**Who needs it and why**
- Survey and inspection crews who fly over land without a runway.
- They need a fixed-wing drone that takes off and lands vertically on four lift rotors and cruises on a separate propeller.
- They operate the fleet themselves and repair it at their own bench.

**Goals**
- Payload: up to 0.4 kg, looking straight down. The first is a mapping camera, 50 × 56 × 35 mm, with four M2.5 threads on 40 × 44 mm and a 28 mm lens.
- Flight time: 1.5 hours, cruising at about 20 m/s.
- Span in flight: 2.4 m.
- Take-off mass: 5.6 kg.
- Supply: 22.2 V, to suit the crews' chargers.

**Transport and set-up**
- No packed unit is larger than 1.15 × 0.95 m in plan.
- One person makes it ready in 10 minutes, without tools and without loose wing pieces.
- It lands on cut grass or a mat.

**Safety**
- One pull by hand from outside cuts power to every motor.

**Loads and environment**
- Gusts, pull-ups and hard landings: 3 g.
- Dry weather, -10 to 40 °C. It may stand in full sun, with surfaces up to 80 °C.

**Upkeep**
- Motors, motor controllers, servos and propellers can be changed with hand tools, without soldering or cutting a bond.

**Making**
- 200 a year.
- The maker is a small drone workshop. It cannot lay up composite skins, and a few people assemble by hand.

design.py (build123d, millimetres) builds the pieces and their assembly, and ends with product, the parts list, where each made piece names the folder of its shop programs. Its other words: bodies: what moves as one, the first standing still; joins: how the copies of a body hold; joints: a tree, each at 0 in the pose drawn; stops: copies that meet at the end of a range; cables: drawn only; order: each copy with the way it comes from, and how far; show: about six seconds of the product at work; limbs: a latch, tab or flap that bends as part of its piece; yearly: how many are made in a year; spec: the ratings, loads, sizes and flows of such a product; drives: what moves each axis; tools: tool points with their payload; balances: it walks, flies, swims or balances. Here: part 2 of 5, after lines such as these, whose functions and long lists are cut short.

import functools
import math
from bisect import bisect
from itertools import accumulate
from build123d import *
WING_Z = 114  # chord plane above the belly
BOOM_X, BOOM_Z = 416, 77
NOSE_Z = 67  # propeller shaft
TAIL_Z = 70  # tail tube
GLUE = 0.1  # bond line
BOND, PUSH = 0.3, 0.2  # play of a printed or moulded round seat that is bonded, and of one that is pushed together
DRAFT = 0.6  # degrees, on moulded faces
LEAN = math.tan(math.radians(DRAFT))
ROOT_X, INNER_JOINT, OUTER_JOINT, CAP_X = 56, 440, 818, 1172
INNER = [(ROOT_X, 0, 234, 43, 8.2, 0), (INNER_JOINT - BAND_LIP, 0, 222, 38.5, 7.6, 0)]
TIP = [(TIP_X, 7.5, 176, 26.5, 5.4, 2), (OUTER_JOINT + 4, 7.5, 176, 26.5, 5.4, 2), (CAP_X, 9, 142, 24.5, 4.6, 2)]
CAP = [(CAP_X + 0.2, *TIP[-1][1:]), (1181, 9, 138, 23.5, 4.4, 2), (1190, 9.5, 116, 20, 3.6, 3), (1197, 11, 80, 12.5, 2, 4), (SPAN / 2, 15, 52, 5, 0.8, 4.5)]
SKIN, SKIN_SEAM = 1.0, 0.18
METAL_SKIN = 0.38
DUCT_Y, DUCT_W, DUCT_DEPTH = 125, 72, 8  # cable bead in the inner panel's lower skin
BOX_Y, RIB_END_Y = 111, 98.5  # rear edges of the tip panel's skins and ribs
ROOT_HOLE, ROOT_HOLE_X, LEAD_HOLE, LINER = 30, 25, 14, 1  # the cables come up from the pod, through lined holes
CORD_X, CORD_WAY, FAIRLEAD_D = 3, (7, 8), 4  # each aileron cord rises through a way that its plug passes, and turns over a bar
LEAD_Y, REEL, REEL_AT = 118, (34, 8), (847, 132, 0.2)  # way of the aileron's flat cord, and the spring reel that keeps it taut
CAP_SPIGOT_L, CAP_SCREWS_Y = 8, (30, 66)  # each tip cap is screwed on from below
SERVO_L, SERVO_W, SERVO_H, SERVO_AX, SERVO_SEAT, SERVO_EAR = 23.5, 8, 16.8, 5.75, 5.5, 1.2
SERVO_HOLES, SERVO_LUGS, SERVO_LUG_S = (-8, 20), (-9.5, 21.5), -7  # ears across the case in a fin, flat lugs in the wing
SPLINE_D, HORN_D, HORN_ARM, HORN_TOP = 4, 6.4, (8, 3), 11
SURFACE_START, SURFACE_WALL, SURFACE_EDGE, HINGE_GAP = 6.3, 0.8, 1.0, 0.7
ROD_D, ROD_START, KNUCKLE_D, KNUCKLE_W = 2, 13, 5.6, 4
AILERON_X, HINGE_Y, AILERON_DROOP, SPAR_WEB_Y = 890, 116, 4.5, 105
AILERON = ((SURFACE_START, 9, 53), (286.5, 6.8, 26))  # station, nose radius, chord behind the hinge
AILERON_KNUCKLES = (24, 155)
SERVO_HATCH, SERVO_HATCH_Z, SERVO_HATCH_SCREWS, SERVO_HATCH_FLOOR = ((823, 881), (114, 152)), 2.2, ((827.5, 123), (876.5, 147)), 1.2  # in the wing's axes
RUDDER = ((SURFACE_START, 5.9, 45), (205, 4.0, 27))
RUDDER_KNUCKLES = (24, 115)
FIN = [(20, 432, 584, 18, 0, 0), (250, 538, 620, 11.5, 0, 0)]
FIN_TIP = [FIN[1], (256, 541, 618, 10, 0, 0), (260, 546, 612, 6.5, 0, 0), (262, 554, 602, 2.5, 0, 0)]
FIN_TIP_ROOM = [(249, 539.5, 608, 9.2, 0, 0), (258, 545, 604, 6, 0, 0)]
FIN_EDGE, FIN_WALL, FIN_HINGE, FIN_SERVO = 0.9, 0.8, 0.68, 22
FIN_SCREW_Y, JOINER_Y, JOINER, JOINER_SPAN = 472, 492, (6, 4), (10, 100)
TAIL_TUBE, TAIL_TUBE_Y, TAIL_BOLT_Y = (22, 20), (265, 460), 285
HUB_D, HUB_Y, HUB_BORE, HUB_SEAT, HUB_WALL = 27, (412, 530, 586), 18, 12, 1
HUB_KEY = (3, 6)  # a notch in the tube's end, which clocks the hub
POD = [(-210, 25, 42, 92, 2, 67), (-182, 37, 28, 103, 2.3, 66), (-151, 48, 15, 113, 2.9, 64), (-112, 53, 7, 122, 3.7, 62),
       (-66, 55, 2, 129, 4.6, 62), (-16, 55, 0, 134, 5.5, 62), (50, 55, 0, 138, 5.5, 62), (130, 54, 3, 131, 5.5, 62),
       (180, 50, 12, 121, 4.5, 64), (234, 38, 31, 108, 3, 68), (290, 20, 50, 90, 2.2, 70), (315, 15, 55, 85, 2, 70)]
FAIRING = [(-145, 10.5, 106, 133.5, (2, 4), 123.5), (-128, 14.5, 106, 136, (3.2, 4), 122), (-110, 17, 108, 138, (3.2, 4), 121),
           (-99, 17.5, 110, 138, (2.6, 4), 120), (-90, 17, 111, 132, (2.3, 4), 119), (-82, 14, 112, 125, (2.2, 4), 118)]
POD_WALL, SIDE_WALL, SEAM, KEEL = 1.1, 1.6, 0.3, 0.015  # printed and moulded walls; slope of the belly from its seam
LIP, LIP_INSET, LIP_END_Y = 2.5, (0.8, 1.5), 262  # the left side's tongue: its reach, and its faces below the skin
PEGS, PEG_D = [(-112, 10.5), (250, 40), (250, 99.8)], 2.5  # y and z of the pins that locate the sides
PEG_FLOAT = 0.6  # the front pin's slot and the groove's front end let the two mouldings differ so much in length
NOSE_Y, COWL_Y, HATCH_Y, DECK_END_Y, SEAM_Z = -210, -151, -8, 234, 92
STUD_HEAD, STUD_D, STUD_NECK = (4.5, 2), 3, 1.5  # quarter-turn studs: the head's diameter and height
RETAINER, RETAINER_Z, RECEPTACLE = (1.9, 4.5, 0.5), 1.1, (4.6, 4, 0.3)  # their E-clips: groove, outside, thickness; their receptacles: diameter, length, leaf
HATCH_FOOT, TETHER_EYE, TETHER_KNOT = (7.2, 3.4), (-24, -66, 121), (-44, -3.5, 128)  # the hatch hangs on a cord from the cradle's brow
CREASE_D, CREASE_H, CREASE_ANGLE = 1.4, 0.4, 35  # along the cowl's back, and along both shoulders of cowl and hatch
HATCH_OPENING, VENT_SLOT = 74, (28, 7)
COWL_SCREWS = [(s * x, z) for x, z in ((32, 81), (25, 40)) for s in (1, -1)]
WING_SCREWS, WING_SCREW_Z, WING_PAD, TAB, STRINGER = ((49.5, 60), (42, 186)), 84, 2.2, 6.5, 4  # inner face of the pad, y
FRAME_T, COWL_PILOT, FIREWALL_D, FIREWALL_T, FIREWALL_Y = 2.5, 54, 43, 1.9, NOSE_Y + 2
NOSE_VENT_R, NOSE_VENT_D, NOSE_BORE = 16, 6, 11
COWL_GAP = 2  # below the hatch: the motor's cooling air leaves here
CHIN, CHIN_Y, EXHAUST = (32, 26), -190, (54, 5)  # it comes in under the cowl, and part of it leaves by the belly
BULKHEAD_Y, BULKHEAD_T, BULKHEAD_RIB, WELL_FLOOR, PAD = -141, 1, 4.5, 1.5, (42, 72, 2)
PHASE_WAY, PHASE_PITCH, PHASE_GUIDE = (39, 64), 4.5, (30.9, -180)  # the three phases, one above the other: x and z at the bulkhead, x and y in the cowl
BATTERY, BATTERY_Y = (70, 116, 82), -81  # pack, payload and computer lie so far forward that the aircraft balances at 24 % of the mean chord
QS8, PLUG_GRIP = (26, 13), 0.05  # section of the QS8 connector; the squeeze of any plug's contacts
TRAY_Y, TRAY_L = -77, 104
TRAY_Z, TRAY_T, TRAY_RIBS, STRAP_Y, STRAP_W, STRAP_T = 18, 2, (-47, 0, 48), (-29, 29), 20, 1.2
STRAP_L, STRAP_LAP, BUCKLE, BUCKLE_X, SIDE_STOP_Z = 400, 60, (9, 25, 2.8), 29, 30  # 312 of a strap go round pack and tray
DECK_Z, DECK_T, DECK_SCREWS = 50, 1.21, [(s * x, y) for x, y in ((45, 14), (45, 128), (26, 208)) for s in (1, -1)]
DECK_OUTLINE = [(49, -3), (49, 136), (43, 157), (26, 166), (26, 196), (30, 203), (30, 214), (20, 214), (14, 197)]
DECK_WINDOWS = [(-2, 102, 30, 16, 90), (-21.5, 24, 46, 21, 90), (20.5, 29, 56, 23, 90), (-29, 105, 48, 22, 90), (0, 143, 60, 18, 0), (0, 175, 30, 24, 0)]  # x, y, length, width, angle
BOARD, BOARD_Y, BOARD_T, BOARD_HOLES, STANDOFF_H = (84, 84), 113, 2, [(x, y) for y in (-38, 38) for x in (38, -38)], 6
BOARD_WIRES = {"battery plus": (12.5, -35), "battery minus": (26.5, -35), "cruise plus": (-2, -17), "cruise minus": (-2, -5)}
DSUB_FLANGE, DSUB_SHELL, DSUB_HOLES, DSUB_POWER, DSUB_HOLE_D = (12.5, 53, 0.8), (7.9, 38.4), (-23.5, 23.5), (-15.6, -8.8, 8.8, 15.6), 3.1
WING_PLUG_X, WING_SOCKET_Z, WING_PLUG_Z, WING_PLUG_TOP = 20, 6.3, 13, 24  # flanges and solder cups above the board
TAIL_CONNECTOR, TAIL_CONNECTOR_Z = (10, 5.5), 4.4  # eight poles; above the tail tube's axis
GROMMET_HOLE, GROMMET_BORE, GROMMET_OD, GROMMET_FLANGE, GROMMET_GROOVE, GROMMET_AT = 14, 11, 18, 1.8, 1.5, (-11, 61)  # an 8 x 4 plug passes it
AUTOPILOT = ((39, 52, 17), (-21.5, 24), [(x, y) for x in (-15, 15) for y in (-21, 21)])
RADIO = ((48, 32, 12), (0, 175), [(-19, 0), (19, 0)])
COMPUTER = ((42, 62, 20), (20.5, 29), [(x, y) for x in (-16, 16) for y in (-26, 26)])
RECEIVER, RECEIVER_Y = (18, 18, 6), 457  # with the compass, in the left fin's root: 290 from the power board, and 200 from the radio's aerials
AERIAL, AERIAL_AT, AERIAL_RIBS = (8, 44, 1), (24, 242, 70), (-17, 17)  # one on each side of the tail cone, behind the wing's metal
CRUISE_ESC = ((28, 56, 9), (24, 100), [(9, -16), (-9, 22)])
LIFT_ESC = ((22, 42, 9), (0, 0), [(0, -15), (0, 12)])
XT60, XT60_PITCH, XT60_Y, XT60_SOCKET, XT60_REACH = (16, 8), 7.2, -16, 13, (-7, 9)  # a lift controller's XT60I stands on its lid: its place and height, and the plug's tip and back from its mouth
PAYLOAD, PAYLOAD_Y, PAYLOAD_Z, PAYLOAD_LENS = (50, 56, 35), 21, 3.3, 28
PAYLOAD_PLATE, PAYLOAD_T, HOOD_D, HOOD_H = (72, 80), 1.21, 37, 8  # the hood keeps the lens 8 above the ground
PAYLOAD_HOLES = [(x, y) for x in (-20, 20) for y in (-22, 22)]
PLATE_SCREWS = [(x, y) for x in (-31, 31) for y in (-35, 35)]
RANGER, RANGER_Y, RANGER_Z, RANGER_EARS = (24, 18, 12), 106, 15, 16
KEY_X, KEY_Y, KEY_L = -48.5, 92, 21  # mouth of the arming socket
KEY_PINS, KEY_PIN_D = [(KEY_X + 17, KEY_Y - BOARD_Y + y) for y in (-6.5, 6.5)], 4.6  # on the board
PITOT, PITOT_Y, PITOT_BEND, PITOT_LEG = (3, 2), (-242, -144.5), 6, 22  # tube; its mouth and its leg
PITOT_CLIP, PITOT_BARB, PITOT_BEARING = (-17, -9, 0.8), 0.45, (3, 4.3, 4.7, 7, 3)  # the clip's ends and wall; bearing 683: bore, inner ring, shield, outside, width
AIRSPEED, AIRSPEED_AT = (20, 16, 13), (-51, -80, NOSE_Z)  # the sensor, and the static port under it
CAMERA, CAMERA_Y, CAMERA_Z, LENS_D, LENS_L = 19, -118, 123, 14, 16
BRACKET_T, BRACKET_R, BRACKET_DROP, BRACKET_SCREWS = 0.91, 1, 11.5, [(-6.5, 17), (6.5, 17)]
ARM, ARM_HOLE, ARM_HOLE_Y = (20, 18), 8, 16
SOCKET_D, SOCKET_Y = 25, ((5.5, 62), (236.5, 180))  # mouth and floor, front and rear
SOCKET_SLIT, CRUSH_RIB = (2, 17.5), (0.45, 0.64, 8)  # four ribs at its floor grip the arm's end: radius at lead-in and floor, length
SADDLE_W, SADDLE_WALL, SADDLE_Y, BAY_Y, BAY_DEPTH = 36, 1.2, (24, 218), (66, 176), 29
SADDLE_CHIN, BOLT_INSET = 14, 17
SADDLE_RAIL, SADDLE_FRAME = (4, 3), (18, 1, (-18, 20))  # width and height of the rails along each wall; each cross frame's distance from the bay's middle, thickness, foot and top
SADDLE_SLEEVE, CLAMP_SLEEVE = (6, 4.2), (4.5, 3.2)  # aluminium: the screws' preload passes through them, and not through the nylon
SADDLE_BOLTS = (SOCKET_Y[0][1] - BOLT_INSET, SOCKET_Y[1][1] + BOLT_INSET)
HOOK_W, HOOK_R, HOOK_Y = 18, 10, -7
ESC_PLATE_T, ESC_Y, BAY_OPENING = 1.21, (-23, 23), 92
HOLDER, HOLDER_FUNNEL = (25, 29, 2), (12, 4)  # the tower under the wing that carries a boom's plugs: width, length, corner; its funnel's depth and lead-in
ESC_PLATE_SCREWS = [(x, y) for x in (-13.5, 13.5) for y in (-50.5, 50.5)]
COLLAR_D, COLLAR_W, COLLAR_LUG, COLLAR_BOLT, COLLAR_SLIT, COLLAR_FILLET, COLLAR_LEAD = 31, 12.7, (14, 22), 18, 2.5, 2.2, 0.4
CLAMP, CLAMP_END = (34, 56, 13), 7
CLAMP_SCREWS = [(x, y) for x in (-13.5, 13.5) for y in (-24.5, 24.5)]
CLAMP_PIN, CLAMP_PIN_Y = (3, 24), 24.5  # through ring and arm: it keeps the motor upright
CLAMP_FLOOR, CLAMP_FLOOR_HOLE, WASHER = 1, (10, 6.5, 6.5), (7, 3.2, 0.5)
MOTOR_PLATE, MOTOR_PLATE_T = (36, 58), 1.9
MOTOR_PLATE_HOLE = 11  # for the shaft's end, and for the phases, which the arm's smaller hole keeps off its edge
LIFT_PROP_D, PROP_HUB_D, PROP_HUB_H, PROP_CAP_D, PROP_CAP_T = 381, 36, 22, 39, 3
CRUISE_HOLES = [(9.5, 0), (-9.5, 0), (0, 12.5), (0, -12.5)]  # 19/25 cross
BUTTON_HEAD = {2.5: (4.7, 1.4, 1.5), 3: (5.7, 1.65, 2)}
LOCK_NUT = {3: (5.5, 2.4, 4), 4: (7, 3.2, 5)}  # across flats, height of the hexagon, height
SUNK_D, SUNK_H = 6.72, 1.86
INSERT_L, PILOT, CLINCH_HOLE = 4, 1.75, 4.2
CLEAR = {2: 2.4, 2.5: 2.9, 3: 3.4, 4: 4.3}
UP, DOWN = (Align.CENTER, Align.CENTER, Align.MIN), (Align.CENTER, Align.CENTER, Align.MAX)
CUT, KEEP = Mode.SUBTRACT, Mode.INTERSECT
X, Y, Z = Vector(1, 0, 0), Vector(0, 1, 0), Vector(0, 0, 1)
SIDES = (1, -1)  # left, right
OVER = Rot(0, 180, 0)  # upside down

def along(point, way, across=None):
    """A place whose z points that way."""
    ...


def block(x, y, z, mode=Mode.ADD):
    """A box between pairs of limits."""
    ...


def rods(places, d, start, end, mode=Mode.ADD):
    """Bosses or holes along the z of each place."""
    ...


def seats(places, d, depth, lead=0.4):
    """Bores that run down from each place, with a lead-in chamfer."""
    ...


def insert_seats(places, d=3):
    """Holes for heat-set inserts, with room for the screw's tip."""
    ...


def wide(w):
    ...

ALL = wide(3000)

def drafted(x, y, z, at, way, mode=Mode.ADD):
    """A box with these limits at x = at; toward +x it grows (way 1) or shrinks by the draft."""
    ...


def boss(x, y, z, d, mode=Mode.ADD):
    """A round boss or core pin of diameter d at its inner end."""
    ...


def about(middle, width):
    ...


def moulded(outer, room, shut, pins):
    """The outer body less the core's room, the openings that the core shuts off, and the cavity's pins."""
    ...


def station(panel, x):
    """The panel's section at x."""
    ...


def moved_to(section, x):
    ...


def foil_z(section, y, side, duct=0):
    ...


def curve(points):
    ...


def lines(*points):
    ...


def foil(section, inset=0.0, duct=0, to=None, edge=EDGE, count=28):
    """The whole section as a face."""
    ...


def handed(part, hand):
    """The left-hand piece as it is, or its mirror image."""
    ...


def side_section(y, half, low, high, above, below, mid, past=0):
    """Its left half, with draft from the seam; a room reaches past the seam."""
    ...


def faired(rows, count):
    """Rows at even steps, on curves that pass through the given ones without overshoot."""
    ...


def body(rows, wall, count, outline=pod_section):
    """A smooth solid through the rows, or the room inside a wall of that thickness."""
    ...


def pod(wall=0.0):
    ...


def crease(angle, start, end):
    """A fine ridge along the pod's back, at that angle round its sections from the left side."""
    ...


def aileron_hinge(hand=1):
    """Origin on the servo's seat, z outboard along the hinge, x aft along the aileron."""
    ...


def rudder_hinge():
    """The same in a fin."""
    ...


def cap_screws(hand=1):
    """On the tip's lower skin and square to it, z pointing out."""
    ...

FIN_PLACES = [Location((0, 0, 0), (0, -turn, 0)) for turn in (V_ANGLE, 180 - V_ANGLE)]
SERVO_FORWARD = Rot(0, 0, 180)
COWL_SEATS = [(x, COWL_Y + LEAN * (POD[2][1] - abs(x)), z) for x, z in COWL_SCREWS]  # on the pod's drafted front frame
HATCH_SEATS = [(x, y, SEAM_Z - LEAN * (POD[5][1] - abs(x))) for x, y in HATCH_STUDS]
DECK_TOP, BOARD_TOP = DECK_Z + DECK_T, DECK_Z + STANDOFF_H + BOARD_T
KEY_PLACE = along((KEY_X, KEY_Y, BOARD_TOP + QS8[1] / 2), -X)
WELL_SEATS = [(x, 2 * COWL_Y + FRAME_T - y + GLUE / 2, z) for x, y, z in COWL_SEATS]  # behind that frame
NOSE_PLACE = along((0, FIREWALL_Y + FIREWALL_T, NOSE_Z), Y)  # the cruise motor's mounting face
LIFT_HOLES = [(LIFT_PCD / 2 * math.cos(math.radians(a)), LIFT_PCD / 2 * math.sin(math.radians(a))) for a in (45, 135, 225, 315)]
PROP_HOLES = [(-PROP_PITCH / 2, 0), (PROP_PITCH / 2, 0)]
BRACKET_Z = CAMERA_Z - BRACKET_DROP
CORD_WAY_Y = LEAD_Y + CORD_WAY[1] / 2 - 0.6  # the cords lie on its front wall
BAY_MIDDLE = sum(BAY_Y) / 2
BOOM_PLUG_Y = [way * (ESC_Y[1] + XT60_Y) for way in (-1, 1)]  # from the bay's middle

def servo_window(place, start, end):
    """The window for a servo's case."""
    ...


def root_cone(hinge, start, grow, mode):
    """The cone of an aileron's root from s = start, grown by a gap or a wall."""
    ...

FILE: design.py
def make_servo_hatch(hand):
    """Flush in the trailing edge's underside. It carries the cord reel, and the aileron servo is changed through it."""
    sections, posts = [TIP[1], station(TIP, AILERON_X)], [(x, y, SERVO_HATCH_Z) for x, y in SERVO_HATCH_SCREWS]
    with BuildPart() as room:
        loft([foil(section, SURFACE_WALL + 0.2) for section in sections], ruled=True)
        rods(posts, 7, 1, -10, CUT)
        rods([REEL_AT], 12, -GLUE, -10, CUT)
    with BuildPart() as hatch:
        loft([foil(section) for section in sections], ruled=True)
        block(*[(low + SEAM, high - SEAM) for low, high in SERVO_HATCH], (-10, SERVO_HATCH_Z), KEEP)
        add(room.part, mode=CUT)
        rods(posts, 4.6, -SERVO_HATCH_FLOOR, -10, CUT)
        rods(posts, CLEAR[2], 1, -5, CUT)
    return handed(hatch.part, hand)


def knuckles(hinge, stations, reach):
    """Lugs that reach from a spar's web to the hinge rod."""
    rods([hinge * Pos(0, 0, s) for s in stations], KNUCKLE_D, *wide(KNUCKLE_W))
    with Locations(*[hinge * Pos(-reach / 2, 0, s) for s in stations]):
        Box(reach, 3.4, KNUCKLE_W)


def make_aileron_spar(hand):
    """The channel that closes the tip's skins ahead of the aileron."""
    sections, hinge = [station(TIP, x) for x in (AILERON_X + GLUE, CAP_X - GLUE)], aileron_hinge()
    with BuildPart() as spar:
        loft([foil(section, SKIN + GLUE, to=SPAR_WEB_Y + 1) for section in sections], ruled=True)
        block(ALL, (RIB_END_Y + 0.5, 300), ALL, KEEP)
        loft([foil(station(TIP, x), SKIN + GLUE + 1, to=SPAR_WEB_Y) for x in (AILERON_X + 2, CAP_X - 2)], ruled=True, mode=CUT)
        knuckles(hinge, AILERON_KNUCKLES, HINGE_Y - SPAR_WEB_Y - 0.4)
        rods([hinge], ROD_D + PUSH, 0, 300, CUT)
    return handed(spar.part, hand)


def surface_section(ends, s, wall=0.0):
    """A control surface's section at s along its hinge: a round nose and a straight wedge."""
    _, radius, chord = (u + (v - u) * (s - ends[0][0]) / (ends[1][0] - ends[0][0]) for u, v in zip(*ends))
    lean = math.asin((radius - SURFACE_EDGE) / chord)
    r, end = radius - wall, chord - max(wall + 0.5 - SURFACE_EDGE, 0) / math.tan(lean) * bool(wall)
    top, bottom = (Vector(r * math.sin(lean), side * r * math.cos(lean), s) for side in SIDES)
    tail = [Vector(end, side * (0.5 if wall else SURFACE_EDGE), s) for side in SIDES]
    return Face(Wire([Edge.make_three_point_arc(top, (-r, 0, s), bottom), *lines(bottom, tail[1], tail[0], top)]))


def horn_outline(play=0.0):
    with BuildSketch() as outline:
        Circle((HORN_D + play) / 2)
        Rectangle(HORN_ARM[0] + play / 2, HORN_ARM[1] + play, align=(Align.MIN, Align.CENTER))
    return outline.face()


def make_control_surface(ends, stations, swept=False):
    """A hollow flap with the servo's horn bonded into its root. A swept root lets the band's lip wedge it level as the panel slides in."""
    start, end = ends[0][0], ends[1][0]
    bays = list(zip([s + KNUCKLE_W / 2 + 1.5 for s in stations], [stations[1] - KNUCKLE_W / 2 - 1.5, end - 2]))
    with BuildPart() as room:
        loft([surface_section(ends, s, SURFACE_WALL) for s in (HORN_TOP + 1.2 if swept else start + 1, end - 2)], ruled=True)
        block((-20, 4.5 if swept else HORN_ARM[0] + 1.5), ALL, (0, bays[0][0]), CUT)
        block(ALL, ALL, (bays[0][1], bays[1][0]), CUT)
        if swept:
            root_cone(Location(), start, -SURFACE_WALL, KEEP)
    with BuildPart() as flap:
        loft([surface_section(ends, s) for s in (start, end)], ruled=True)
        if swept:
            root_cone(Location(), start - 1, 0, KEEP)
        add(room.part, mode=CUT)
        rods([along((0, 0, s), -X) for a, b in bays for s in (a + 6, b - 6)], 4, 0, 12, CUT)  # powder comes out here
        with BuildSketch(*[Plane.XY.offset(s) for s in stations]):
            Circle(KNUCKLE_D / 2 + 0.4)
            Polygon((1, 0), (1, KNUCKLE_D / 2 + 0.2), (-3, KNUCKLE_D / 2 + 0.9), (-12, 9.5), (-12, -9.5), (-3, -KNUCKLE_D / 2 - 0.9), (1, -KNUCKLE_D / 2 - 0.2), align=None)
        extrude(amount=KNUCKLE_W / 2 + 0.4, both=True, mode=CUT)
        extrude(horn_outline(BOND), HORN_TOP + GLUE, dir=Z, mode=CUT)
        rods([(0, 0, 0)], ROD_D + PUSH, ROD_START - 0.4, end + 1, CUT)
    return flap.part


def make_aileron():
    return make_control_surface(AILERON, AILERON_KNUCKLES, swept=True)


def make_ruddervator():
    return make_control_surface(RUDDER, RUDDER_KNUCKLES)


AILERON_ROD = AILERON[1][0] + 6 - ROD_START


def make_tip_cap(hand):
    """It traps the aileron's rod. Unscrewed from the stowed wing, it lays both panels' stop screws open."""
    spigot, hinge, screws = moved_to(TIP[-1], CAP_X - CAP_SPIGOT_L), aileron_hinge(), cap_screws()
    with BuildPart() as room:
        loft([foil(section, inset) for section, inset in ((station(CAP, CAP_X + 1.4), 1.2), (CAP[1], 1.3), (CAP[2], 1.8), (station(CAP, 1195), 2))], ruled=True)
        extrude(foil(moved_to(spigot, spigot[0] - 1), SKIN + GLUE + 1, to=RIB_END_Y - 1), 11, dir=X)
        rods([hinge], ROD_D + 3, 0, ROD_START + AILERON_ROD + 1.6, CUT)
        block(ALL, about(HINGE_Y, 1), ALL, CUT)
        rods(screws, 5.5, 0, -6.5, CUT)
    with BuildPart() as cap:
        loft([foil(section) for section in CAP])
        extrude(foil(spigot, SKIN + GLUE, to=RIB_END_Y), CAP_SPIGOT_L + 1, dir=X)
        add(room.part, mode=CUT)
        rods([hinge], ROD_D + PUSH, 0, ROD_START + AILERON_ROD + 0.4, CUT)
        rods(screws, PILOT, 0, -7, CUT)
        rods([along((CAP_X, HINGE_Y + 8, foil_z(TIP[-1], HINGE_Y + 8, 0)), X)], 4, 0, 3, CUT)  # powder comes out here
    return handed(cap.part, hand)


def make_plug_bracket():
    """Bonded under the wing's middle with both plugs mated. It holds them so that they meet the power board as the wing is set down, lines the leads' holes, and carries the aileron cords' sockets."""
    floor, reach, wall = BOARD_TOP + WING_PLUG_Z + DSUB_FLANGE[2], WING_PLUG_X + 4, 1.6
    posts, holes = [(s * WING_PLUG_X, DUCT_Y + y, floor) for s in SIDES for y in DSUB_HOLES], [(s * ROOT_HOLE_X, DUCT_Y, 0) for s in SIDES]
    root = (-ROOT_X, *INNER[0][1:5], WING_Z)
    with BuildPart() as liners:
        rods(holes, ROOT_HOLE - BOND, SEAM_Z - 5, WING_Z)
        extrude(foil(root, METAL_SKIN + 0.5, DUCT_DEPTH), 2 * ROOT_X, dir=X, mode=CUT)
    with BuildPart() as bracket:
        block(wide(2 * reach), about(DUCT_Y, 2 * DSUB_HOLES[1] + 10), (SEAM_Z - 5, WING_Z))
        extrude(foil(root, -GLUE - wall, DUCT_DEPTH), 2 * ROOT_X, dir=X, mode=KEEP)  # glue flange
        for y in DSUB_HOLES:
            block(wide(2 * reach), about(DUCT_Y + y, wall), (floor, WING_Z))
        rods(posts, 5, 0, 8)
        rods(posts, PILOT, 0, 6.5, CUT)
        extrude(foil(root, -GLUE, DUCT_DEPTH), 2 * ROOT_X, dir=X, mode=CUT)
        add(liners.part & extrude(foil(root, -GLUE - wall - 0.4, DUCT_DEPTH), 2 * ROOT_X, dir=X, mode=Mode.PRIVATE))
        rods(holes, ROOT_HOLE - BOND - 2 * LINER, SEAM_Z - 5, WING_Z, CUT)
        block(wide(CORD_WAY[0]), about(CORD_WAY_Y, CORD_WAY[1]), ALL, CUT)
    return bracket.part


def make_plug_holder(hand):
    """Bonded under the wing with the boom in place, and its two plugs into it. Its funnel shields them, and centres the controllers' sockets before they touch.
    Its origin lies over the middle of the saddle's bay, in the chord plane."""
    (width, length, corner), mouth = HOLDER, BOOM_Z - BAY_DEPTH + LIFT_ESC[0][2] + XT60_SOCKET - WING_Z
    low, sockets = mouth - HOLDER_FUNNEL[0], (XT60[0] + 2 + BOND, 2 * BOOM_PLUG_Y[1] + XT60[1] + 2 + BOND)
    wing = lambda inset: loft([foil(moved_to(station(INNER, BOOM_X + x), x), inset, DUCT_DEPTH).moved(Pos(0, -BAY_MIDDLE, 0)) for x in (-20, 20)], ruled=True, mode=Mode.PRIVATE)
    with BuildPart() as flange:
        block(wide(width + 2), wide(length + 20), (low, -10))
        add(wing(-GLUE - 1.2), mode=KEEP)
        add(wing(-GLUE), mode=CUT)
    with BuildPart() as holder:
        with BuildSketch(Plane.XY.offset(low)):
            RectangleRounded(width, length, corner)
        extrude(amount=-10 - low)
        add(wing(METAL_SKIN + 0.4), mode=CUT)  # its rim lines the skin's window
        add(flange.part)
        with BuildSketch(Plane.XY.offset(mouth + XT60_REACH[1] / 2)):
            RectangleRounded(width - 2 * LINER, length - 2 * LINER, corner - LINER)
        extrude(amount=40, mode=CUT)
        for z, grow in ((low, 2.4), (low + HOLDER_FUNNEL[1], 0)):
            with BuildSketch(Plane.XY.offset(z)):
                Rectangle(sockets[0] + grow, sockets[1] + grow)
        loft(ruled=True, mode=CUT)
        block(wide(sockets[0]), wide(sockets[1]), (low, mouth + SEAM), CUT)
        for y in BOOM_PLUG_Y:
            block(wide(XT60[0] + BOND), about(y, XT60[1] + BOND), (mouth, -10), CUT)
    return handed(holder.part, hand)


# Pod
def spokes(ends, width, y, mode=Mode.ADD):
    """Ribs from the propeller's axis to each x, z, between two stations."""
    for x, z in ends:
        way = Vector(x, 0, z - NOSE_Z)
        with Locations(along((0, sum(y) / 2, NOSE_Z), way, Y)):
            Box(abs(y[1] - y[0]), width, way.length, align=UP, mode=mode)


def make_cowl():
    """Open behind, so that the motor's cooling air leaves by the seam; four spokes carry the screws' bosses and the pilot."""
    bosses, rear, (guide_x, guide_y) = [along(seat, Y) for seat in COWL_SEATS], along((0, COWL_Y, NOSE_Z), Y), PHASE_GUIDE
    with BuildPart() as room:
        add(pod(POD_WALL))
        block(ALL, (FIREWALL_Y + 1.5, COWL_Y + 1), ALL, KEEP)
        spokes([(2 * x, 2 * z - NOSE_Z) for x, z in COWL_SCREWS], 1.6, (COWL_Y - COWL_GAP, COWL_Y - 12), CUT)
        block((guide_x - 4.7, 60), about(guide_y, 2), about(PHASE_WAY[1], 3 * PHASE_PITCH + 4), CUT)  # this eye keeps the phases off the bell
    with BuildPart() as cowl:
        add(pod())
        for angle in (CREASE_ANGLE, 90, 180 - CREASE_ANGLE):
            add(crease(angle, NOSE_Y, COWL_Y))
        block(ALL, (NOSE_Y - 1, COWL_Y - SEAM), ALL, KEEP)
        add(room.part, mode=CUT)
        block(ALL, (COWL_Y - COWL_GAP, COWL_Y), (0, SEAM_Z), CUT)
        rods(bosses, 7.5, 0, -7)
        rods([rear], COWL_PILOT - 0.3, -5, FRAME_T)  # pilot
        rods([rear], COWL_PILOT - 3, -13, 5, CUT)
        block(about(guide_x, 6.4), about(guide_y, 2), about(PHASE_WAY[1], 3 * PHASE_PITCH + 1), CUT)
        insert_seats(bosses)
        seats([along((0, FIREWALL_Y + 1.5, NOSE_Z), Y)], FIREWALL_D + BOND, 1.5 + GLUE, 0.3)
        for x, y, d in firewall_holes():  # the motor screws' heads lie in the front wall
            rods([NOSE_PLACE * Pos(x, y, 0)], max(d, BUTTON_HEAD[3][0] + 0.5), -5, 0, CUT)
        with BuildSketch(Plane.XY.offset(20)):  # air intake
            with Locations((0, CHIN_Y)):
                RectangleRounded(*CHIN, 8)
        extrude(amount=28, mode=CUT)
    return cowl.part


def make_bulkhead():
    """Keeps the motor's hot air from the battery, stops the battery in front, and clips the pitot tube's leg. The cowl's screws lie sunk in its wells.."""
    front, wells, (side, level) = BULKHEAD_Y - BULKHEAD_T, [along(seat, Y) for seat in WELL_SEATS], PHASE_WAY
    slot = PITOT[0] + PUSH
    with BuildPart() as bulkhead:
        add(body(POD, SIDE_WALL + GLUE, 26, side_section))
        block(ALL, (front, BULKHEAD_Y), ALL, KEEP)
        mirror(about=Plane.YZ)
        for s in SIDES:
            block((s * (HATCH_OPENING - 1) / 2, s * 60), ALL, (SEAM_Z - 2.5, 150), CUT)
        spokes(COWL_SCREWS, 1.2, (front - BULKHEAD_RIB, front))
        for well in wells:
            rods([well], 8.4, 0, BULKHEAD_Y - well.position.Y)
        rods(wells, 6.4, WELL_FLOOR, 10, CUT)
        rods(wells, CLEAR[3], 0, WELL_FLOOR, CUT)
        block((PITOT_CLIP[0], 3), (COWL_Y + FRAME_T, front), about(NOSE_Z, slot + 2 * PITOT_CLIP[2]))
        block((-PITOT_LEG, slot / 2), (COWL_Y, PITOT_Y[1] + slot / 2), about(NOSE_Z, slot), CUT)
        for s in SIDES:  # the clip's walls are free down to the web
            block((-PITOT_LEG, -PITOT_BEND), (COWL_Y, front), (NOSE_Z + s * 0.5, NOSE_Z + s * slot / 2), CUT)
        with BuildSketch(Plane.YZ.offset(PITOT_CLIP[0])):
            for s in SIDES:  # barbs, with a lead-in
                Polygon(*[(PITOT_Y[1] - y, NOSE_Z + s * z) for y, z in ((0, slot / 2), (0, PITOT[0] / 2 - PITOT_BARB), (2, PITOT[0] / 2 - PITOT_BARB), (3.6, slot / 2))[::-s]], align=None)
        extrude(amount=PITOT_CLIP[1] - PITOT_CLIP[0], dir=X)
        rods([along((0, PITOT_Y[1], NOSE_Z), X)], PITOT[0], *PITOT_CLIP[:2], CUT)
        block((-45, -33), ALL, about(NOSE_Z, 5), CUT)  # the pitot's hose passes here
        block((side - 3.3, 60), ALL, (level - 1.6 * PHASE_PITCH, level + 2.3 * PHASE_PITCH), CUT)
    return bulkhead.part


def firewall_holes():
    vents = [(NOSE_VENT_R * math.cos(math.radians(a)), NOSE_VENT_R * math.sin(math.radians(a)), NOSE_VENT_D) for a in (45, 135, 225, 315)]
    return [(0, 0, NOSE_BORE), *((x, y, CLEAR[3]) for x, y in CRUISE_HOLES), *vents]


def make_firewall():
    """The cruise motor is screwed to it, metal on metal, and its thrust presses it on the cowl's front wall."""
    with BuildPart() as firewall:
        Cylinder(FIREWALL_D / 2, FIREWALL_T, align=UP)
        for x, y, d in firewall_holes():
            rods([(x, y, 0)], d, 0, FIREWALL_T, CUT)
    return firewall.part


TAIL_BOLT = along((13.5, TAIL_BOLT_Y, TAIL_Z), X)
TAIL_INSERT = along((-16.5, TAIL_BOLT_Y, TAIL_Z), -X)
SHELF, RIB, INLETS, VENTS = INSERT_L, 1.6, (-136, -129), (200, 208, 216, 224)


def seam_band(x, insets):
    """A strip of the wall along belly and back, between two depths below the skin."""
    rows = [row for row in faired(POD, 106) if COWL_Y - 10 < row[0] < LIP_END_Y + 10]
    near = list(zip(rows, rows[1:], rows[2:]))[::2]
    line = lambda k, way, inset: curve([Vector(x, row[0], row[k] + way * inset * math.hypot(1, (b[k] - a[k]) / (b[0] - a[0]))) for a, row, b in near])
    sides = [[line(k, way, inset) for inset in insets] for k, way in ((2, 1), (3, -1))]
    return [Face(Wire([outer, *lines(outer @ 1, inner @ 1), inner, *lines(inner @ 0, outer @ 0)])) for outer, inner in sides]


def lip(start, end, play=0.0, ahead=0.0):
    """The tongue along the seam, or with play its groove; it narrows toward its end."""
    (outer, inner), taper = LIP_INSET, 2 * LEAN * LIP
    with BuildPart() as tongue:
        for faces in zip(seam_band(start, (outer - play, inner + 3 * play)), seam_band(end, (outer - play + taper, inner + 3 * play - taper))):
            loft(list(faces), ruled=True)
        drafted((-5, 5), (BULKHEAD_Y + 1 - ahead, LIP_END_Y + 3 * play), (-5, 150), 0, -math.copysign(1, end), KEEP)
    return tongue.part

def pod_side_bodies(hand):
    """One half of the pod, drawn as the left one: outer body, room, shut-offs and pins. What is inside is."""
    end, far, past, half_bay = POD[-1][0], 62, -LIP - 1, PAYLOAD_PLATE[0] / 2 + 0.3
    round_pegs = PEGS if hand > 0 else PEGS[1:]
    with BuildPart() as outer:
        add(body(POD, 0, 26, side_section))
        if hand > 0:
            add(lip(0.3, -LIP))
            for y, z in PEGS:
                boss((-LIP, 0), y, z, PEG_D)
                boss((0, 2), y, z, PEG_D)
    with BuildPart() as room:
        add(body(POD, SIDE_WALL, 26, functools.partial(side_section, past=1)))
        drafted((-2, far), (NOSE_Y - 5, COWL_Y + FRAME_T), (0, 150), POD[2][1], 1, CUT)  # front frame
        drafted((HATCH_OPENING / 2, far), (COWL_Y, HATCH_Y + 4), (SEAM_Z - 2, 150), HATCH_OPENING / 2, 1, CUT)  # the hatch lies on this flange
        for x, y, z in HATCH_SEATS[::2]:
            drafted((HATCH_OPENING / 2, far), about(y, 9), (z - RECEPTACLE[1], 150), x, 1, CUT)
        for y in TRAY_RIBS:
            drafted((12, far), about(TRAY_Y + y, RIB), (-5, TRAY_Z - GLUE / 2), BATTERY[0] / 2, 1, CUT)
            drafted((BATTERY[0] / 2 + SEAM, far), about(TRAY_Y + y, RIB), (-5, SIDE_STOP_Z), BATTERY[0] / 2, 1, CUT)  # the battery's side stops
        for y, width in zip(TRAY_RIBS[1:], (18, 14)):  # the tray is bonded to these lands
            drafted((12, far), about(TRAY_Y + y, width), (TRAY_Z - GLUE / 2 - RIB, TRAY_Z - GLUE / 2), BATTERY[0] / 2, 1, CUT)
        drafted((20, far), about(BATTERY_Y + BATTERY[1] / 2 + 1.2, RIB), (-5, 33), BATTERY[0] / 2, 1, CUT)  # the battery's rear stop
        for x, y in DECK_SCREWS[::2]:
            drafted((x - 4.5, far), about(y, 9), (DECK_Z - SHELF, DECK_Z), x + 4.5, 1, CUT)
        drafted((PAYLOAD[0] / 2, half_bay), about(PAYLOAD_Y, PAYLOAD_PLATE[1]), about(PAYLOAD_Z, 1), half_bay, -1)  # the wall ends square along the payload bay
        for s in SIDES:  # ledges at both ends of the payload bay
            drafted((-2, far), sorted(PAYLOAD_Y + s * v for v in (PAYLOAD[1] / 2 + 3, PAYLOAD_PLATE[1] / 2 + 2.3)), (-5, PAYLOAD_Z + 3.5), half_bay, 1, CUT)
        drafted((RANGER[0] / 2 + 0.5, far), about(RANGER_Y, 3.8), (-5, RANGER_Z), RANGER_EARS + 3, 1, CUT)
        for z in AERIAL_RIBS:
            drafted((AERIAL_AT[0], far), about(AERIAL_AT[1], AERIAL[0]), about(AERIAL_AT[2] + z, RIB), AERIAL_AT[0], 1, CUT)
        for x, y in WING_SCREWS:
            boss((x, far), y, WING_SCREW_Z, 9.5, CUT)
        for y, z in round_pegs:
            boss((-2, far), y, z, 2 * PEG_D, CUT)
        drafted((-2, far), about(TAIL_TUBE_Y[0] + 0.3, 3.4), (0, 150), 0, 1, CUT)  # the tail tube's two seats
        drafted((-2, far), (end - 2.6, end + 5), (0, 150), 0, 1, CUT)
        boss((8, far), TAIL_BOLT_Y, TAIL_Z, 9 if hand > 0 else 7.5, CUT)
        if hand < 0:
            drafted((-AIRSPEED_AT[0], far), about(AIRSPEED_AT[1], 12), about(AIRSPEED_AT[2], 12), -AIRSPEED_AT[0], 1, CUT)
            with BuildSketch(Plane.YZ.offset(-2)), Locations(PEGS[0]):  # the front pin goes into a slot in an oval boss
                SlotCenterToCenter(2 * PEG_FLOAT, 2 * PEG_D)
            extrude(amount=far + 2, taper=-DRAFT, mode=CUT)
            with BuildSketch(Plane.YZ.offset(LIP + 0.5)), Locations(PEGS[0]):
                SlotCenterToCenter(2 * PEG_FLOAT, PEG_D + GLUE)
            extrude(amount=LIP + 1.5, dir=-X, taper=-DRAFT)
            add(lip(-1, LIP + PUSH, GLUE, PEG_FLOAT))
            for y, z in round_pegs:
                with Locations(along((LIP + 0.5, y, z), -X)):
                    Cone((PEG_D + GLUE) / 2, (PEG_D + PUSH) / 2, LIP + 1.5, align=UP)
    with BuildPart() as shut:
        drafted((past, far), (NOSE_Y - 5, COWL_Y), (0, 150), POD[2][1], -1)
        drafted((past, far), (NOSE_Y, DECK_END_Y + SEAM), (SEAM_Z, 145), POD[5][1], -1)
        drafted((past, 20), (end - 0.2, end + 5), about(TAIL_Z, 40), 0, -1)
        rods([along((0, COWL_Y, NOSE_Z), Y)], COWL_PILOT, -1, FRAME_T + 2)
        drafted((past, PHASE_WAY[0] + 3.3), about(COWL_Y + 1, 6), about(PHASE_WAY[1], 3 * PHASE_PITCH + 1), PHASE_WAY[0], -1)
        rods([along((0, TAIL_TUBE_Y[0], TAIL_Z), Y)], TAIL_TUBE[0] + 0.2, 0, end + 1 - TAIL_TUBE_Y[0])
        drafted((past, TAIL_CONNECTOR[0] / 2 + 1.35), about(TAIL_TUBE_Y[0], 5), about(TAIL_Z + TAIL_CONNECTOR_Z, TAIL_CONNECTOR[1] + 2.7), 0, -1)
        drafted((past, half_bay), about(PAYLOAD_Y, PAYLOAD_PLATE[1] + 0.6), (-4, PAYLOAD_Z), half_bay, -1)
        drafted((past, RANGER[0] / 2 + 0.3), about(RANGER_Y, RANGER[1] + 0.6), (-4, 8), RANGER[0] / 2, -1)
        drafted((past, EXHAUST[0] / 2), about(COWL_Y + FRAME_T + 0.6 + EXHAUST[1] / 2, EXHAUST[1]), (5, 26), 0, -1)
        for stations, z in ((INLETS, (5, 19)), (VENTS, (10, 42))):  # the avionics' air comes and goes by the belly
            for y in stations:
                drafted((past, 14), about(y, 4), z, 0, -1)
    with BuildPart() as pins:
        for x, y in WING_SCREWS:
            boss((x - 1, far), y, WING_SCREW_Z, CLEAR[3])
            boss((x + WING_PAD, far), y, WING_SCREW_Z, 6.2)
        if hand > 0:
            boss((TAIL_BOLT.position.X, far), TAIL_BOLT_Y, TAIL_Z, 6)
        else:
            drafted((-KEY_X + 2, far), about(KEY_Y, QS8[0] + 1), about(KEY_PLACE.position.Z, QS8[1] + 1), -KEY_X, 1)
            boss((-AIRSPEED_AT[0] - 1, far), *AIRSPEED_AT[1:], 1.5)
        boss((9, far), TAIL_BOLT_Y, TAIL_Z, CLEAR[3])
    return outer.part, room.part, shut.part, pins.part


def pod_side_holes(hand):
    """Drilled after moulding: place, direction, diameter, depth."""
    return [*((seat, -Z, RECEPTACLE[0], 5.5) for seat in HATCH_SEATS[::2]), *(((x, y, DECK_Z), -Z, 4, 5) for x, y in DECK_SCREWS[::2]),
            *(((x, PAYLOAD_Y + y, PAYLOAD_Z), Z, 4, 5) for x, y in PLATE_SCREWS if x > 0), ((RANGER_EARS, RANGER_Y, RANGER_Z), -Z, PILOT, 5.8),
            *((seat, Y, CLEAR[3], 4) for seat in COWL_SEATS[::2]), *[((23, TAIL_BOLT_Y, TAIL_Z), -X, 4, 14)] * (hand < 0)]


def make_pod_side(hand):
    bodies = pod_side_bodies(hand)
    with BuildPart() as side:
        moulded(*bodies)
        for point, way, d, depth in pod_side_holes(hand):
            rods([along(point, way)], d, -0.5, depth, CUT)
    return handed(side.part, hand)


def make_hatch():
    wells, recess = HATCH_SEATS, RETAINER_Z + RETAINER[2] + PUSH
    posts = [(x, CAMERA_Y + y, BRACKET_Z) for x, y in BRACKET_SCREWS]
    with BuildPart() as room:
        add(pod(POD_WALL))
        block(ALL, (COWL_Y - 2, HATCH_Y + 2), (SEAM_Z - 5, 200), KEEP)
        with BuildPart():
            add(body(FAIRING, POD_WALL, 10))
            block(ALL, (FAIRING[0][0] + 2, FAIRING[-1][0] - 2), ALL, KEEP)
        rods(wells, HATCH_FOOT[0], -5, 50, CUT)
        block(about(TETHER_EYE[0], 2.4), about(TETHER_EYE[1], 6), (TETHER_EYE[2] - 3, 150), CUT)
        rods(posts, 5.5, 0, 40, CUT)
    with BuildPart() as hatch:
        add(pod())
        for angle in (CREASE_ANGLE, 180 - CREASE_ANGLE):
            add(crease(angle, COWL_Y, HATCH_Y))
        block(ALL, (COWL_Y + SEAM, HATCH_Y - SEAM), (SEAM_Z + SEAM, 200), KEEP)
        add(body(FAIRING, 0, 10))
        add(room.part, mode=CUT)
        rods(wells, HATCH_FOOT[0], 0, HATCH_FOOT[1])  # feet, recessed for the clips that keep the studs in the hatch
        rods(wells, STUD_HEAD[0] + 0.4, HATCH_FOOT[1], 60, CUT)
        rods(wells, STUD_D + BOND, 0, HATCH_FOOT[1], CUT)
        rods(wells, RETAINER[1] + 0.4, 0, recess, CUT)
        for x, y, z in wells:
            block((x, x - math.copysign(HATCH_FOOT[0] / 2 + GLUE, x)), about(y, RETAINER[1] + 0.4), (z, z + recess), CUT)
        rods([along(TETHER_EYE, X)], 2.4, -2, 2, CUT)
        rods([along((0, FAIRING[0][0], CAMERA_Z), Y)], LENS_D + 0.6, -1, 6, CUT)
        rods([along(post, -Z) for post in posts], PILOT, 0, -7, CUT)
        with BuildSketch(Plane.XY.offset(CAMERA_Z)):  # cooling air leaves by this slot
            with Locations((0, HATCH_Y - 2 - VENT_SLOT[1] / 2)):
                SlotOverall(*VENT_SLOT)
        extrude(amount=20, mode=CUT)
    return hatch.part


TRAY_WINDOWS, TRAY_WINDOW = (-24, 24), (40, 30, 5)


def make_battery_tray():
    with BuildPart() as tray:
        with BuildSketch():
            RectangleRounded(BATTERY[0], TRAY_L, 10)
            with Locations(*[(0, y) for y in TRAY_WINDOWS]):
                RectangleRounded(*TRAY_WINDOW, mode=CUT)
        extrude(amount=TRAY_T)
    return tray.part


def deck_holes():
    modules = [(at[0] + x * way, at[1] + y, CLEAR[2.5]) for (_, at, holes), way in ((AUTOPILOT, 1), (RADIO, 1), (COMPUTER, 1), (CRUISE_ESC, -1)) for x, y in holes]
    return [*modules, *((x, y, CLEAR[3]) for x, y in DECK_SCREWS), *((x, BOARD_Y + y, CLINCH_HOLE) for x, y in BOARD_HOLES), (*GROMMET_AT, GROMMET_HOLE)]


def make_avionics_deck():
    """Carries every module, and cools the cruise motor's controller."""
    with BuildPart() as deck:
        with BuildSketch() as outline:
            Polygon(*DECK_OUTLINE, *[(-x, y) for x, y in DECK_OUTLINE[::-1]], align=None)
            fillet(outline.vertices(), 3)
            for x, y, *slot in DECK_WINDOWS:  # the cruise controller's plug and its leads pass through the first
                with Locations((x, y)):
                    SlotOverall(*slot, mode=CUT)
            for x, y, d in deck_holes():
                with Locations((x, y)):
                    Circle(d / 2, mode=CUT)
        extrude(amount=DECK_T)
    return deck.part


def make_plate(size, radius, thickness, holes):
    with BuildPart() as plate:
        with BuildSketch():
            RectangleRounded(*size, radius)
            for x, y, d in holes:
                with Locations((x, y)):
                    Circle(d / 2, mode=CUT)
        extrude(amount=thickness)
    return plate.part


# Flat plates: size, corner radius, thickness, holes
PAYLOAD_SHEET = (PAYLOAD_PLATE, 2, PAYLOAD_T, [(0, 0, HOOD_D), *((x, y, CLEAR[3]) for x, y in PLATE_SCREWS), *((x, y, CLEAR[2.5]) for x, y in PAYLOAD_HOLES)])
ESC_SHEET = ((SADDLE_W, BAY_Y[1] - BAY_Y[0]), 4, ESC_PLATE_T, [*((x, y, CLEAR[2]) for x, y in ESC_PLATE_SCREWS), *((x, at + y * way, CLEAR[2.5]) for at, way in zip(ESC_Y, (-1, 1)) for x, y in LIFT_ESC[2])])
MOTOR_SHEET = (MOTOR_PLATE, 4.5, MOTOR_PLATE_T, [(0, 0, MOTOR_PLATE_HOLE), (0, ARM_HOLE_Y, MOTOR_PLATE_HOLE), *((x, y, CLEAR[3]) for x, y in LIFT_HOLES), *((x, y, CLEAR[3]) for x, y in CLAMP_SCREWS)])
BOARD_SHEET = (BOARD, 3, BOARD_T, [*((x, y, 3.2) for x, y in BOARD_HOLES), *((x, y, 4.4 if "battery" in name else 3.75) for name, (x, y) in BOARD_WIRES.items()), *((x, y, KEY_PIN_D) for x, y in KEY_PINS),
                                   *((s * WING_PLUG_X, DUCT_Y - BOARD_Y + y, DSUB_HOLE_D) for s in SIDES for y in DSUB_POWER + DSUB_HOLES)])


def make_payload_plate():
    return make_plate(*PAYLOAD_SHEET)


def make_lens_hood():
    """Stands the camera off its plate."""
    with BuildPart() as hood:
        Cone(HOOD_D / 2 + 1, PAYLOAD_LENS / 2 + 1.5, HOOD_H, align=UP)
        for x, y in PAYLOAD_HOLES:
            with Locations(Rot(0, 0, math.degrees(math.atan2(y, x)))):
                block((0, math.hypot(x, y)), wide(1.2), (0, HOOD_H))
        rods([(x, y, 0) for x, y in PAYLOAD_HOLES], 5.5, 0, HOOD_H)
        rods([(x, y, 0) for x, y in PAYLOAD_HOLES], CLEAR[2.5], 0, HOOD_H, CUT)
        Cone(HOOD_D / 2, PAYLOAD_LENS / 2 + 0.5, HOOD_H, align=UP, mode=CUT)
    return hood.part


def make_controller_plate():
    return make_plate(*ESC_SHEET)


def make_motor_plate():
    return make_plate(*MOTOR_SHEET)


def make_power_board():
    return make_plate(*BOARD_SHEET)


BRACKET_CHEEK, BRACKET_TOP = 5, BRACKET_DROP + 3.5  # half length and height of a cheek
BRACKET_NECK, BRACKET_TAIL = (15, 13), (21, 8)


def make_camera_bracket():
    """A U of sheet round the pilot camera; z = 0 on the inside of its floor."""
    with BuildPart() as bracket:
        with BuildSketch(Plane.XZ) as section:
            with Locations((0, -BRACKET_T)):
                Rectangle(CAMERA + 2 * BRACKET_T, BRACKET_TOP + BRACKET_T, align=(Align.CENTER, Align.MIN))
            fillet(section.vertices().group_by(Axis.Y)[0], BRACKET_R + BRACKET_T)
            with Locations((0, BRACKET_TOP)):
                RectangleRounded(CAMERA, 2 * BRACKET_TOP, BRACKET_R, mode=CUT)
        extrude(amount=BRACKET_CHEEK, both=True)
        block(wide(BRACKET_NECK[0]), (0, BRACKET_NECK[1]), (-BRACKET_T, 0))
        block(wide(BRACKET_TAIL[0]), (BRACKET_NECK[1], BRACKET_NECK[1] + BRACKET_TAIL[1]), (-BRACKET_T, 0))
        rods([(x, y, 0) for x, y in BRACKET_SCREWS], CLEAR[2], -2, 2, CUT)
        rods([along((0, 0, BRACKET_DROP), X)], CLEAR[2], -CAMERA, CAMERA, CUT)
    return bracket.part


# Booms
def make_saddle(hand):
    """It is lifted straight up under the wing, its horn along the leading edge, and takes both arms; the bay between them houses two motor controllers. z = 0 on the boom's axis."""
    rise, half, wall, rail, (front, rear), bay = WING_Z - BOOM_Z, SADDLE_W / 2, SADDLE_WALL, SADDLE_RAIL[1], SADDLE_Y, BAY_MIDDLE
    wing = (-half - 1, *station(INNER, BOOM_X - half)[1:5], rise)
    sockets = [(along((0, mouth, 0), Y * math.copysign(1, floor - mouth)), abs(floor - mouth)) for mouth, floor in SOCKET_Y]
    bolts, screws = [along((0, y, 0), X) for y in SADDLE_BOLTS], [(x, bay + y, -BAY_DEPTH) for x, y in ESC_PLATE_SCREWS]
    with BuildSketch(Plane.YZ) as flank_view:
        Polygon((front, rise + 5), (front, -SADDLE_CHIN), (BAY_Y[0] - 5.5, -SADDLE_CHIN), (BAY_Y[0] - 3, -BAY_DEPTH - 2.5), (BAY_Y[1] + 3, -BAY_DEPTH - 2.5), (BAY_Y[1] + 5.5, -SADDLE_CHIN),
                (rear, -SADDLE_CHIN), (rear, rise + 5), align=None)
    with BuildSketch(Plane.YZ) as hook:
        with Locations((HOOK_Y, rise + 1)):
            Circle(HOOK_R)
        Polygon((HOOK_Y - 3, rise - 8), (2, rise - 18), (front + 8, rise - 18), (front + 8, rise), (0, rise), (0, rise + 1 + HOOK_R), (HOOK_Y, rise + 1 + HOOK_R), align=None)
        with Locations((-GLUE, rise)):  # nothing overhangs the wing
            Rectangle(HOOK_R, 2 * HOOK_R, align=(Align.MIN, Align.MIN), mode=CUT)
    with BuildPart() as rails:  # they carry the boom's bending across the bay: the upper ones bear on the wing, the lower ones run from chin to chin
        extrude(foil(wing, -GLUE - rail, DUCT_DEPTH), SADDLE_W + 2, dir=X)
        block(ALL, (BAY_Y[0] - 14, BAY_Y[1] + 14), (-SADDLE_CHIN, rail - SADDLE_CHIN))
        block(wide(SADDLE_W - 2 * SADDLE_RAIL[0]), (front + 6, rear - 4), ALL, CUT)
    with BuildPart() as room:
        for view, depth in ((flank_view, half), (hook, HOOK_W / 2)):
            with BuildSketch(Plane.YZ):
                add(view.sketch_local)
                offset(amount=-wall, kind=Kind.INTERSECTION)
            extrude(amount=depth - wall, both=True)
        add(rails.part, mode=CUT)
        for way in SIDES:  # a frame on each side of the plug holder, above the controllers, keeps the walls from buckling
            block(ALL, about(bay + way * SADDLE_FRAME[0], SADDLE_FRAME[1]), SADDLE_FRAME[2], CUT)
        for (socket, depth), (_, floor) in zip(sockets, SOCKET_Y):
            rods([socket], ARM[0] + PUSH + 2, 0, depth + 1.5, CUT)
            block(ALL, about(floor, 1), (-50, 8), CUT)
        rods(bolts, SADDLE_SLEEVE[0] + 3, -half, half, CUT)
        block(ALL, ALL, (-50, 1.5 - BAY_DEPTH), CUT)
        rods(screws, 6.6, 0, 6, CUT)
    with BuildPart() as saddle:
        extrude(flank_view.sketch, half, both=True)
        fillet([edge for face in saddle.faces().filter_by(Plane.YZ) for edge in face.edges()], wall)
        extrude(hook.sketch, HOOK_W / 2, both=True)
        rods([socket for socket, _ in sockets], SOCKET_D - GLUE, 0, front - SOCKET_Y[0][0] + 1)
        add(room.part, mode=CUT)
        extrude(foil(wing, -GLUE, DUCT_DEPTH), SADDLE_W + 2, dir=X, mode=CUT)
        block(ALL, (front - 1, rear + 1), (rise + 1, rise + 20), CUT)
        block(ALL, about(bay, 130), (-50, -BAY_DEPTH), CUT)
        block(wide(SADDLE_W - 2 * wall - 4), about(bay, BAY_OPENING), (-40, -20), CUT)
        for socket, depth in sockets:
            seats([socket * OVER], ARM[0] + PUSH, depth)
            with Locations(socket * Pos(0, 0, depth)):
                with PolarLocations(ARM[0] / 2 + 0.6, 4, 45):
                    Cone(*CRUSH_RIB, align=DOWN)
            rods([socket], ARM[1] + PUSH, 0, depth + 3, CUT)
            with Locations(socket):  # the collar closes this slit
                Box(SOCKET_SLIT[0], SOCKET_D + 2, SOCKET_SLIT[1], align=UP, mode=CUT)
        rods(bolts, SADDLE_SLEEVE[0] + BOND, -half, half, CUT)
        with BuildSketch(*[Plane(bolt * Pos(0, 0, -half)) for bolt in bolts]):  # the lock nuts lie in these pockets, on the sleeves' ends
            Circle(5.5)
            RegularPolygon((LOCK_NUT[4][0] + PUSH) / 2, 6, major_radius=False, mode=CUT)
        extrude(amount=-3)
        rods(screws, PILOT, 0, 6, CUT)
        rods([(0, 9, rise - 18)], 4, -1, 3, CUT)  # powder comes out here
    return handed(saddle.part, hand)


def make_tail_plug():
    """The core that the tail's cross bolt clamps; the leads pass its flat. It reaches to the tube's end and carries the tail's connector there."""
    end = TAIL_TUBE_Y[0] - TAIL_BOLT_Y
    with BuildPart() as plug:
        rods([(0, 0, 0)], TAIL_TUBE[1] - BOND, end + GLUE, 6)
        chamfer(plug.edges().filter_by(GeomType.CIRCLE), 0.4)
        block(ALL, (-3.1, 4.5), ALL, KEEP)
        rods([along((0, 0, 0), X)], CLEAR[3], *wide(TAIL_TUBE[0]), CUT)
        block(wide(TAIL_CONNECTOR[0] + PUSH), (-10, TAIL_CONNECTOR[1] / 2 - TAIL_CONNECTOR_Z + GLUE), (end, end + 8 + GLUE), CUT)
    return plug.part


def collar_outline():
    with BuildSketch() as outline:
        Circle(COLLAR_D / 2)
        Rectangle(*COLLAR_LUG, align=(Align.CENTER, Align.MIN))
        fillet(outline.vertices().group_by(Axis.Y)[-1], 1.5)
        fillet(outline.vertices().filter_by_position(Axis.Y, 1, COLLAR_D / 2), COLLAR_FILLET)
    return outline.face()


def make_collar():
    """A slit ring on the saddle's slit socket: its screw closes the socket on the arm."""
    with BuildPart() as collar:
        extrude(collar_outline(), COLLAR_W, dir=Z)
        seats([(0, 0, COLLAR_W)], SOCKET_D, COLLAR_W, COLLAR_LEAD)
        block(wide(COLLAR_SLIT), (0, COLLAR_D), ALL, CUT)
        bolt = along((0, COLLAR_BOLT, COLLAR_W / 2), X)
        rods([bolt], CLEAR[3], 0, COLLAR_D, CUT)
        rods([bolt], 3, 0, -COLLAR_D, CUT)  # tapped M3
    return collar.part


def make_motor_clamp():
    """The open block under a lift motor: two rings joined by frames, bonded and pinned on the arm. A sleeve in each corner takes its screw's preload."""
    width, length, height = CLAMP
    with BuildPart() as clamp:
        with BuildSketch():
            RectangleRounded(width, length, 2.5)
        extrude(amount=height, both=True)
        block(ALL, wide(length - 2 * CLAMP_END), wide(2 * height - 5), CUT)
        with BuildSketch():
            RectangleRounded(width - 8, length - 2 * CLAMP_END, 3)
        extrude(amount=height, both=True, mode=CUT)
        seats([along((0, way * length / 2, 0), Y * way) for way in SIDES], ARM[0] + BOND, length / 2, 0.3)
        with BuildSketch(Plane.XY.offset(-height)):  # the floor, with its holes
            Rectangle(width - 6, length - 2 * CLAMP_END + 2)
            with GridLocations(2 * CLAMP_FLOOR_HOLE[1], 2 * CLAMP_FLOOR_HOLE[2], 2, 3):
                Circle(CLAMP_FLOOR_HOLE[0] / 2, mode=CUT)
        extrude(amount=CLAMP_FLOOR)
        rods([(x, y, 0) for x, y in CLAMP_SCREWS], CLAMP_SLEEVE[0] + BOND, -height, height, CUT)
        seats([(0, CLAMP_PIN_Y, height)], CLAMP_PIN[0] + GLUE, CLAMP_PIN[1] + PUSH, 0.3)
    return clamp.part


CAP_SPIGOT, CAP_SHANK, CAP_CHAMFER, CAP_TIP = (6, 3), 5.9, 0.8, 0.4


def make_propeller_cap():
    with BuildPart() as cap:
        Cylinder(PROP_CAP_D / 2, PROP_CAP_T, align=UP)
        chamfer(cap.edges().group_by(Axis.Z)[-1], CAP_CHAMFER)
        Cylinder(CAP_SHANK / 2, CAP_SPIGOT[1], align=DOWN)
        chamfer(cap.edges().group_by(Axis.Z)[0], CAP_TIP)
        with Locations(*[(x, y, PROP_CAP_T) for x, y in PROP_HOLES]):
            CounterSinkHole(CLEAR[3] / 2, SUNK_D / 2, PROP_CAP_T, counter_sink_angle=90)
    return cap.part


# Tail
def cove(s, grow):
    """The recess for a ruddervator at s along its hinge."""
    (s0, r0, _), (s1, r1, _) = RUDDER
    r = r0 + (r1 - r0) * (s - s0) / (s1 - s0) + grow
    lip = -0.62 * r
    top, bottom = (Vector(lip, side * math.sqrt(r * r - lip * lip), s) for side in SIDES)
    return rudder_hinge() * Face(Wire([Edge.make_three_point_arc(top, (-r, 0, s), bottom), *lines(bottom, Vector(lip, -15, s), Vector(80, -15, s), Vector(80, 15, s), Vector(lip, 15, s), top)]))


FIN_SWEEP = Pos(0, FIN[0][1], 0) * Rot(0, 0, 9)  # the fin's own x runs along its trailing edge
RUDDER_ROD = RUDDER[1][0] + 14 - ROD_START


def make_fin():
    """Hollow, with a web round the joiner and the servo's seat at the foot of the hinge."""
    hinge, root, end = rudder_hinge(), FIN[0][0], RUDDER[1][0] + HINGE_GAP
    joiner = along((root, JOINER_Y, 0), -X)
    with BuildPart() as room:
        loft([foil(station(FIN, x), FIN_WALL, edge=FIN_EDGE, count=16) for x in (root + 1.2, FIN[1][0])], ruled=True)
        loft([foil(section, edge=0.5, count=16) for section in FIN_TIP_ROOM], ruled=True)
        with BuildSketch(Plane(hinge) * Rot(90, 0, 0)):
            Polygon((-RUDDER[0][1] - 4.4, 0), (80, 0), (80, 260), (-RUDDER[1][1] - 1.6, 260), (-RUDDER[0][1] - 1.9, SERVO_SEAT + 3), (-26, SERVO_SEAT), (-26, 0), align=None)
        extrude(amount=15, both=True, mode=CUT)
        rods([joiner], JOINER[0] + 2.2, 0, root - JOINER_SPAN[1] - 1.5, CUT)
        block((root, JOINER_SPAN[1] + 1.5), (JOINER_Y - 0.6, JOINER_Y + 0.6), ALL, CUT)
        rods([along((root, FIN_SCREW_Y, 0), X)], 8, 0, 7, CUT)
        block((root, root + 6), about(RECEIVER_Y, RECEIVER[1] + 2), wide(RECEIVER[2] + 2), CUT)
    with BuildPart() as fin:
        loft([foil(section, edge=FIN_EDGE, count=16) for section in FIN], ruled=True)
        loft([foil(section, edge=FIN_EDGE, count=16) for section in FIN_TIP])
        add(room.part, mode=CUT)
        loft([cove(s, HINGE_GAP) for s in (SERVO_SEAT, end)], ruled=True, mode=CUT)
        for s, r in zip(RUDDER_KNUCKLES, (RUDDER[0][1], (RUDDER[0][1] + RUDDER[1][1]) / 2)):
            knuckles(hinge, [s], r + HINGE_GAP + 0.5)
        rods([hinge], ROD_D + BOND, ROD_START, 300, CUT)
        servo_window(hinge * SERVO_FORWARD, -1, SERVO_SEAT + 1)
        rods([hinge * SERVO_FORWARD * Pos(x, 0, 0) for x in SERVO_HOLES], PILOT, -1, SERVO_SEAT + 1, CUT)
        with Locations(hinge * Pos(SERVO_AX - SERVO_L / 2, 0, -3)):  # the servo goes in from the root
            Box(33, SERVO_W + 0.4, 40, align=DOWN, mode=CUT)
        seats([joiner], JOINER[0] + BOND, JOINER_SPAN[1] - root)
        insert_seats([along((root, FIN_SCREW_Y, 0), -X)])
        block((root - 1, root + 7), about(RECEIVER_Y, RECEIVER[1] + BOND), wide(RECEIVER[2] + BOND), CUT)  # the receiver's seat; powder comes out here
        rods([hinge * along((0, 0, end - 12), -X)], 4, 0, 10, CUT)
    with BuildPart() as upright:
        add(fin.part.moved(FIN_SWEEP.inverse()))
    return upright.part

def make_tail_hub():
    """Bonded to the tail tube, with a stub for each fin. z = 0 on the tube's axis."""
    (front, taper, end), root, tube_end = HUB_Y, FIN[0][0], TAIL_TUBE_Y[1]
    stub = [(4, 426, 583, 17, 0, 0), FIN[0]]
    screws, joiners = ([place * along((x, y, 0), X) for place in FIN_PLACES] for x, y in ((HUB_SEAT, FIN_SCREW_Y), (root, JOINER_Y)))
    with BuildPart() as room:
        with BuildSketch():
            r = HUB_D / 2 - HUB_WALL
            Polygon((0, tube_end), (r, tube_end), (r, taper), (r - 2, taper + 25), (5 - HUB_WALL, end - HUB_WALL), (0, end - HUB_WALL), align=None)
        revolve(axis=Axis.Y)
        for place in FIN_PLACES:
            loft([place * foil(station(stub, x), HUB_WALL, edge=FIN_EDGE, count=16) for x in (stub[0][0] + 1, root - 1.2)], ruled=True)
        rods([along((0, front, 0), Y)], TAIL_TUBE[0] + BOND + 2, 0, tube_end - front + 1.5, CUT)
        block(ALL, about(JOINER_Y, 3), ALL, CUT)  # this frame takes the fins' bending
        rods(screws, 7.5, -1, root, CUT)
        rods(joiners, JOINER[0] + 2.6, 0, JOINER_SPAN[0] - root - 1, CUT)
    with BuildPart() as hub:
        with BuildSketch():
            Polygon((0, front), (TAIL_TUBE[0] / 2 + 1.2, front), (HUB_D / 2, front + 8), (HUB_D / 2, taper), (HUB_D / 2 - 2, taper + 25), (5, end), (0, end), align=None)
        revolve(axis=Axis.Y)
        for place in FIN_PLACES:
            loft([place * foil(section, edge=FIN_EDGE, count=16) for section in stub], ruled=True)
        add(room.part, mode=CUT)
        seats([along((0, front, 0), -Y)], TAIL_TUBE[0] + BOND, tube_end - front, 0.5)
        block(wide(HUB_KEY[0] - PUSH), (tube_end - HUB_KEY[1] + PUSH, tube_end), (-HUB_D / 2 + 1, 0))
        rods([along((0, front, 0), Y)], HUB_BORE, 0, JOINER_Y + 6 - front, CUT)
        rods(screws, 6, 0, -30, CUT)  # the driver passes through the far wall
        rods(screws, CLEAR[3], 0, 10, CUT)
        seats(joiners, JOINER[0] + PUSH, root - JOINER_SPAN[0])
        for y, length, width in ((521, 32, 8), (RECEIVER_Y, RECEIVER[1], 8)):  # the servo's and the receiver's leads pass these windows
            with Locations(*[place * Pos(root, y, 0) for place in FIN_PLACES]):
                Box(4, length, width, mode=CUT)
    return hub.part


# Bought units
def make_tube(sizes, length):
    with BuildPart() as tube:
        Cylinder(sizes[0] / 2, length, align=UP)
        if sizes[1]:
            Cylinder(sizes[1] / 2, length, align=UP, mode=CUT)
    return tube.part
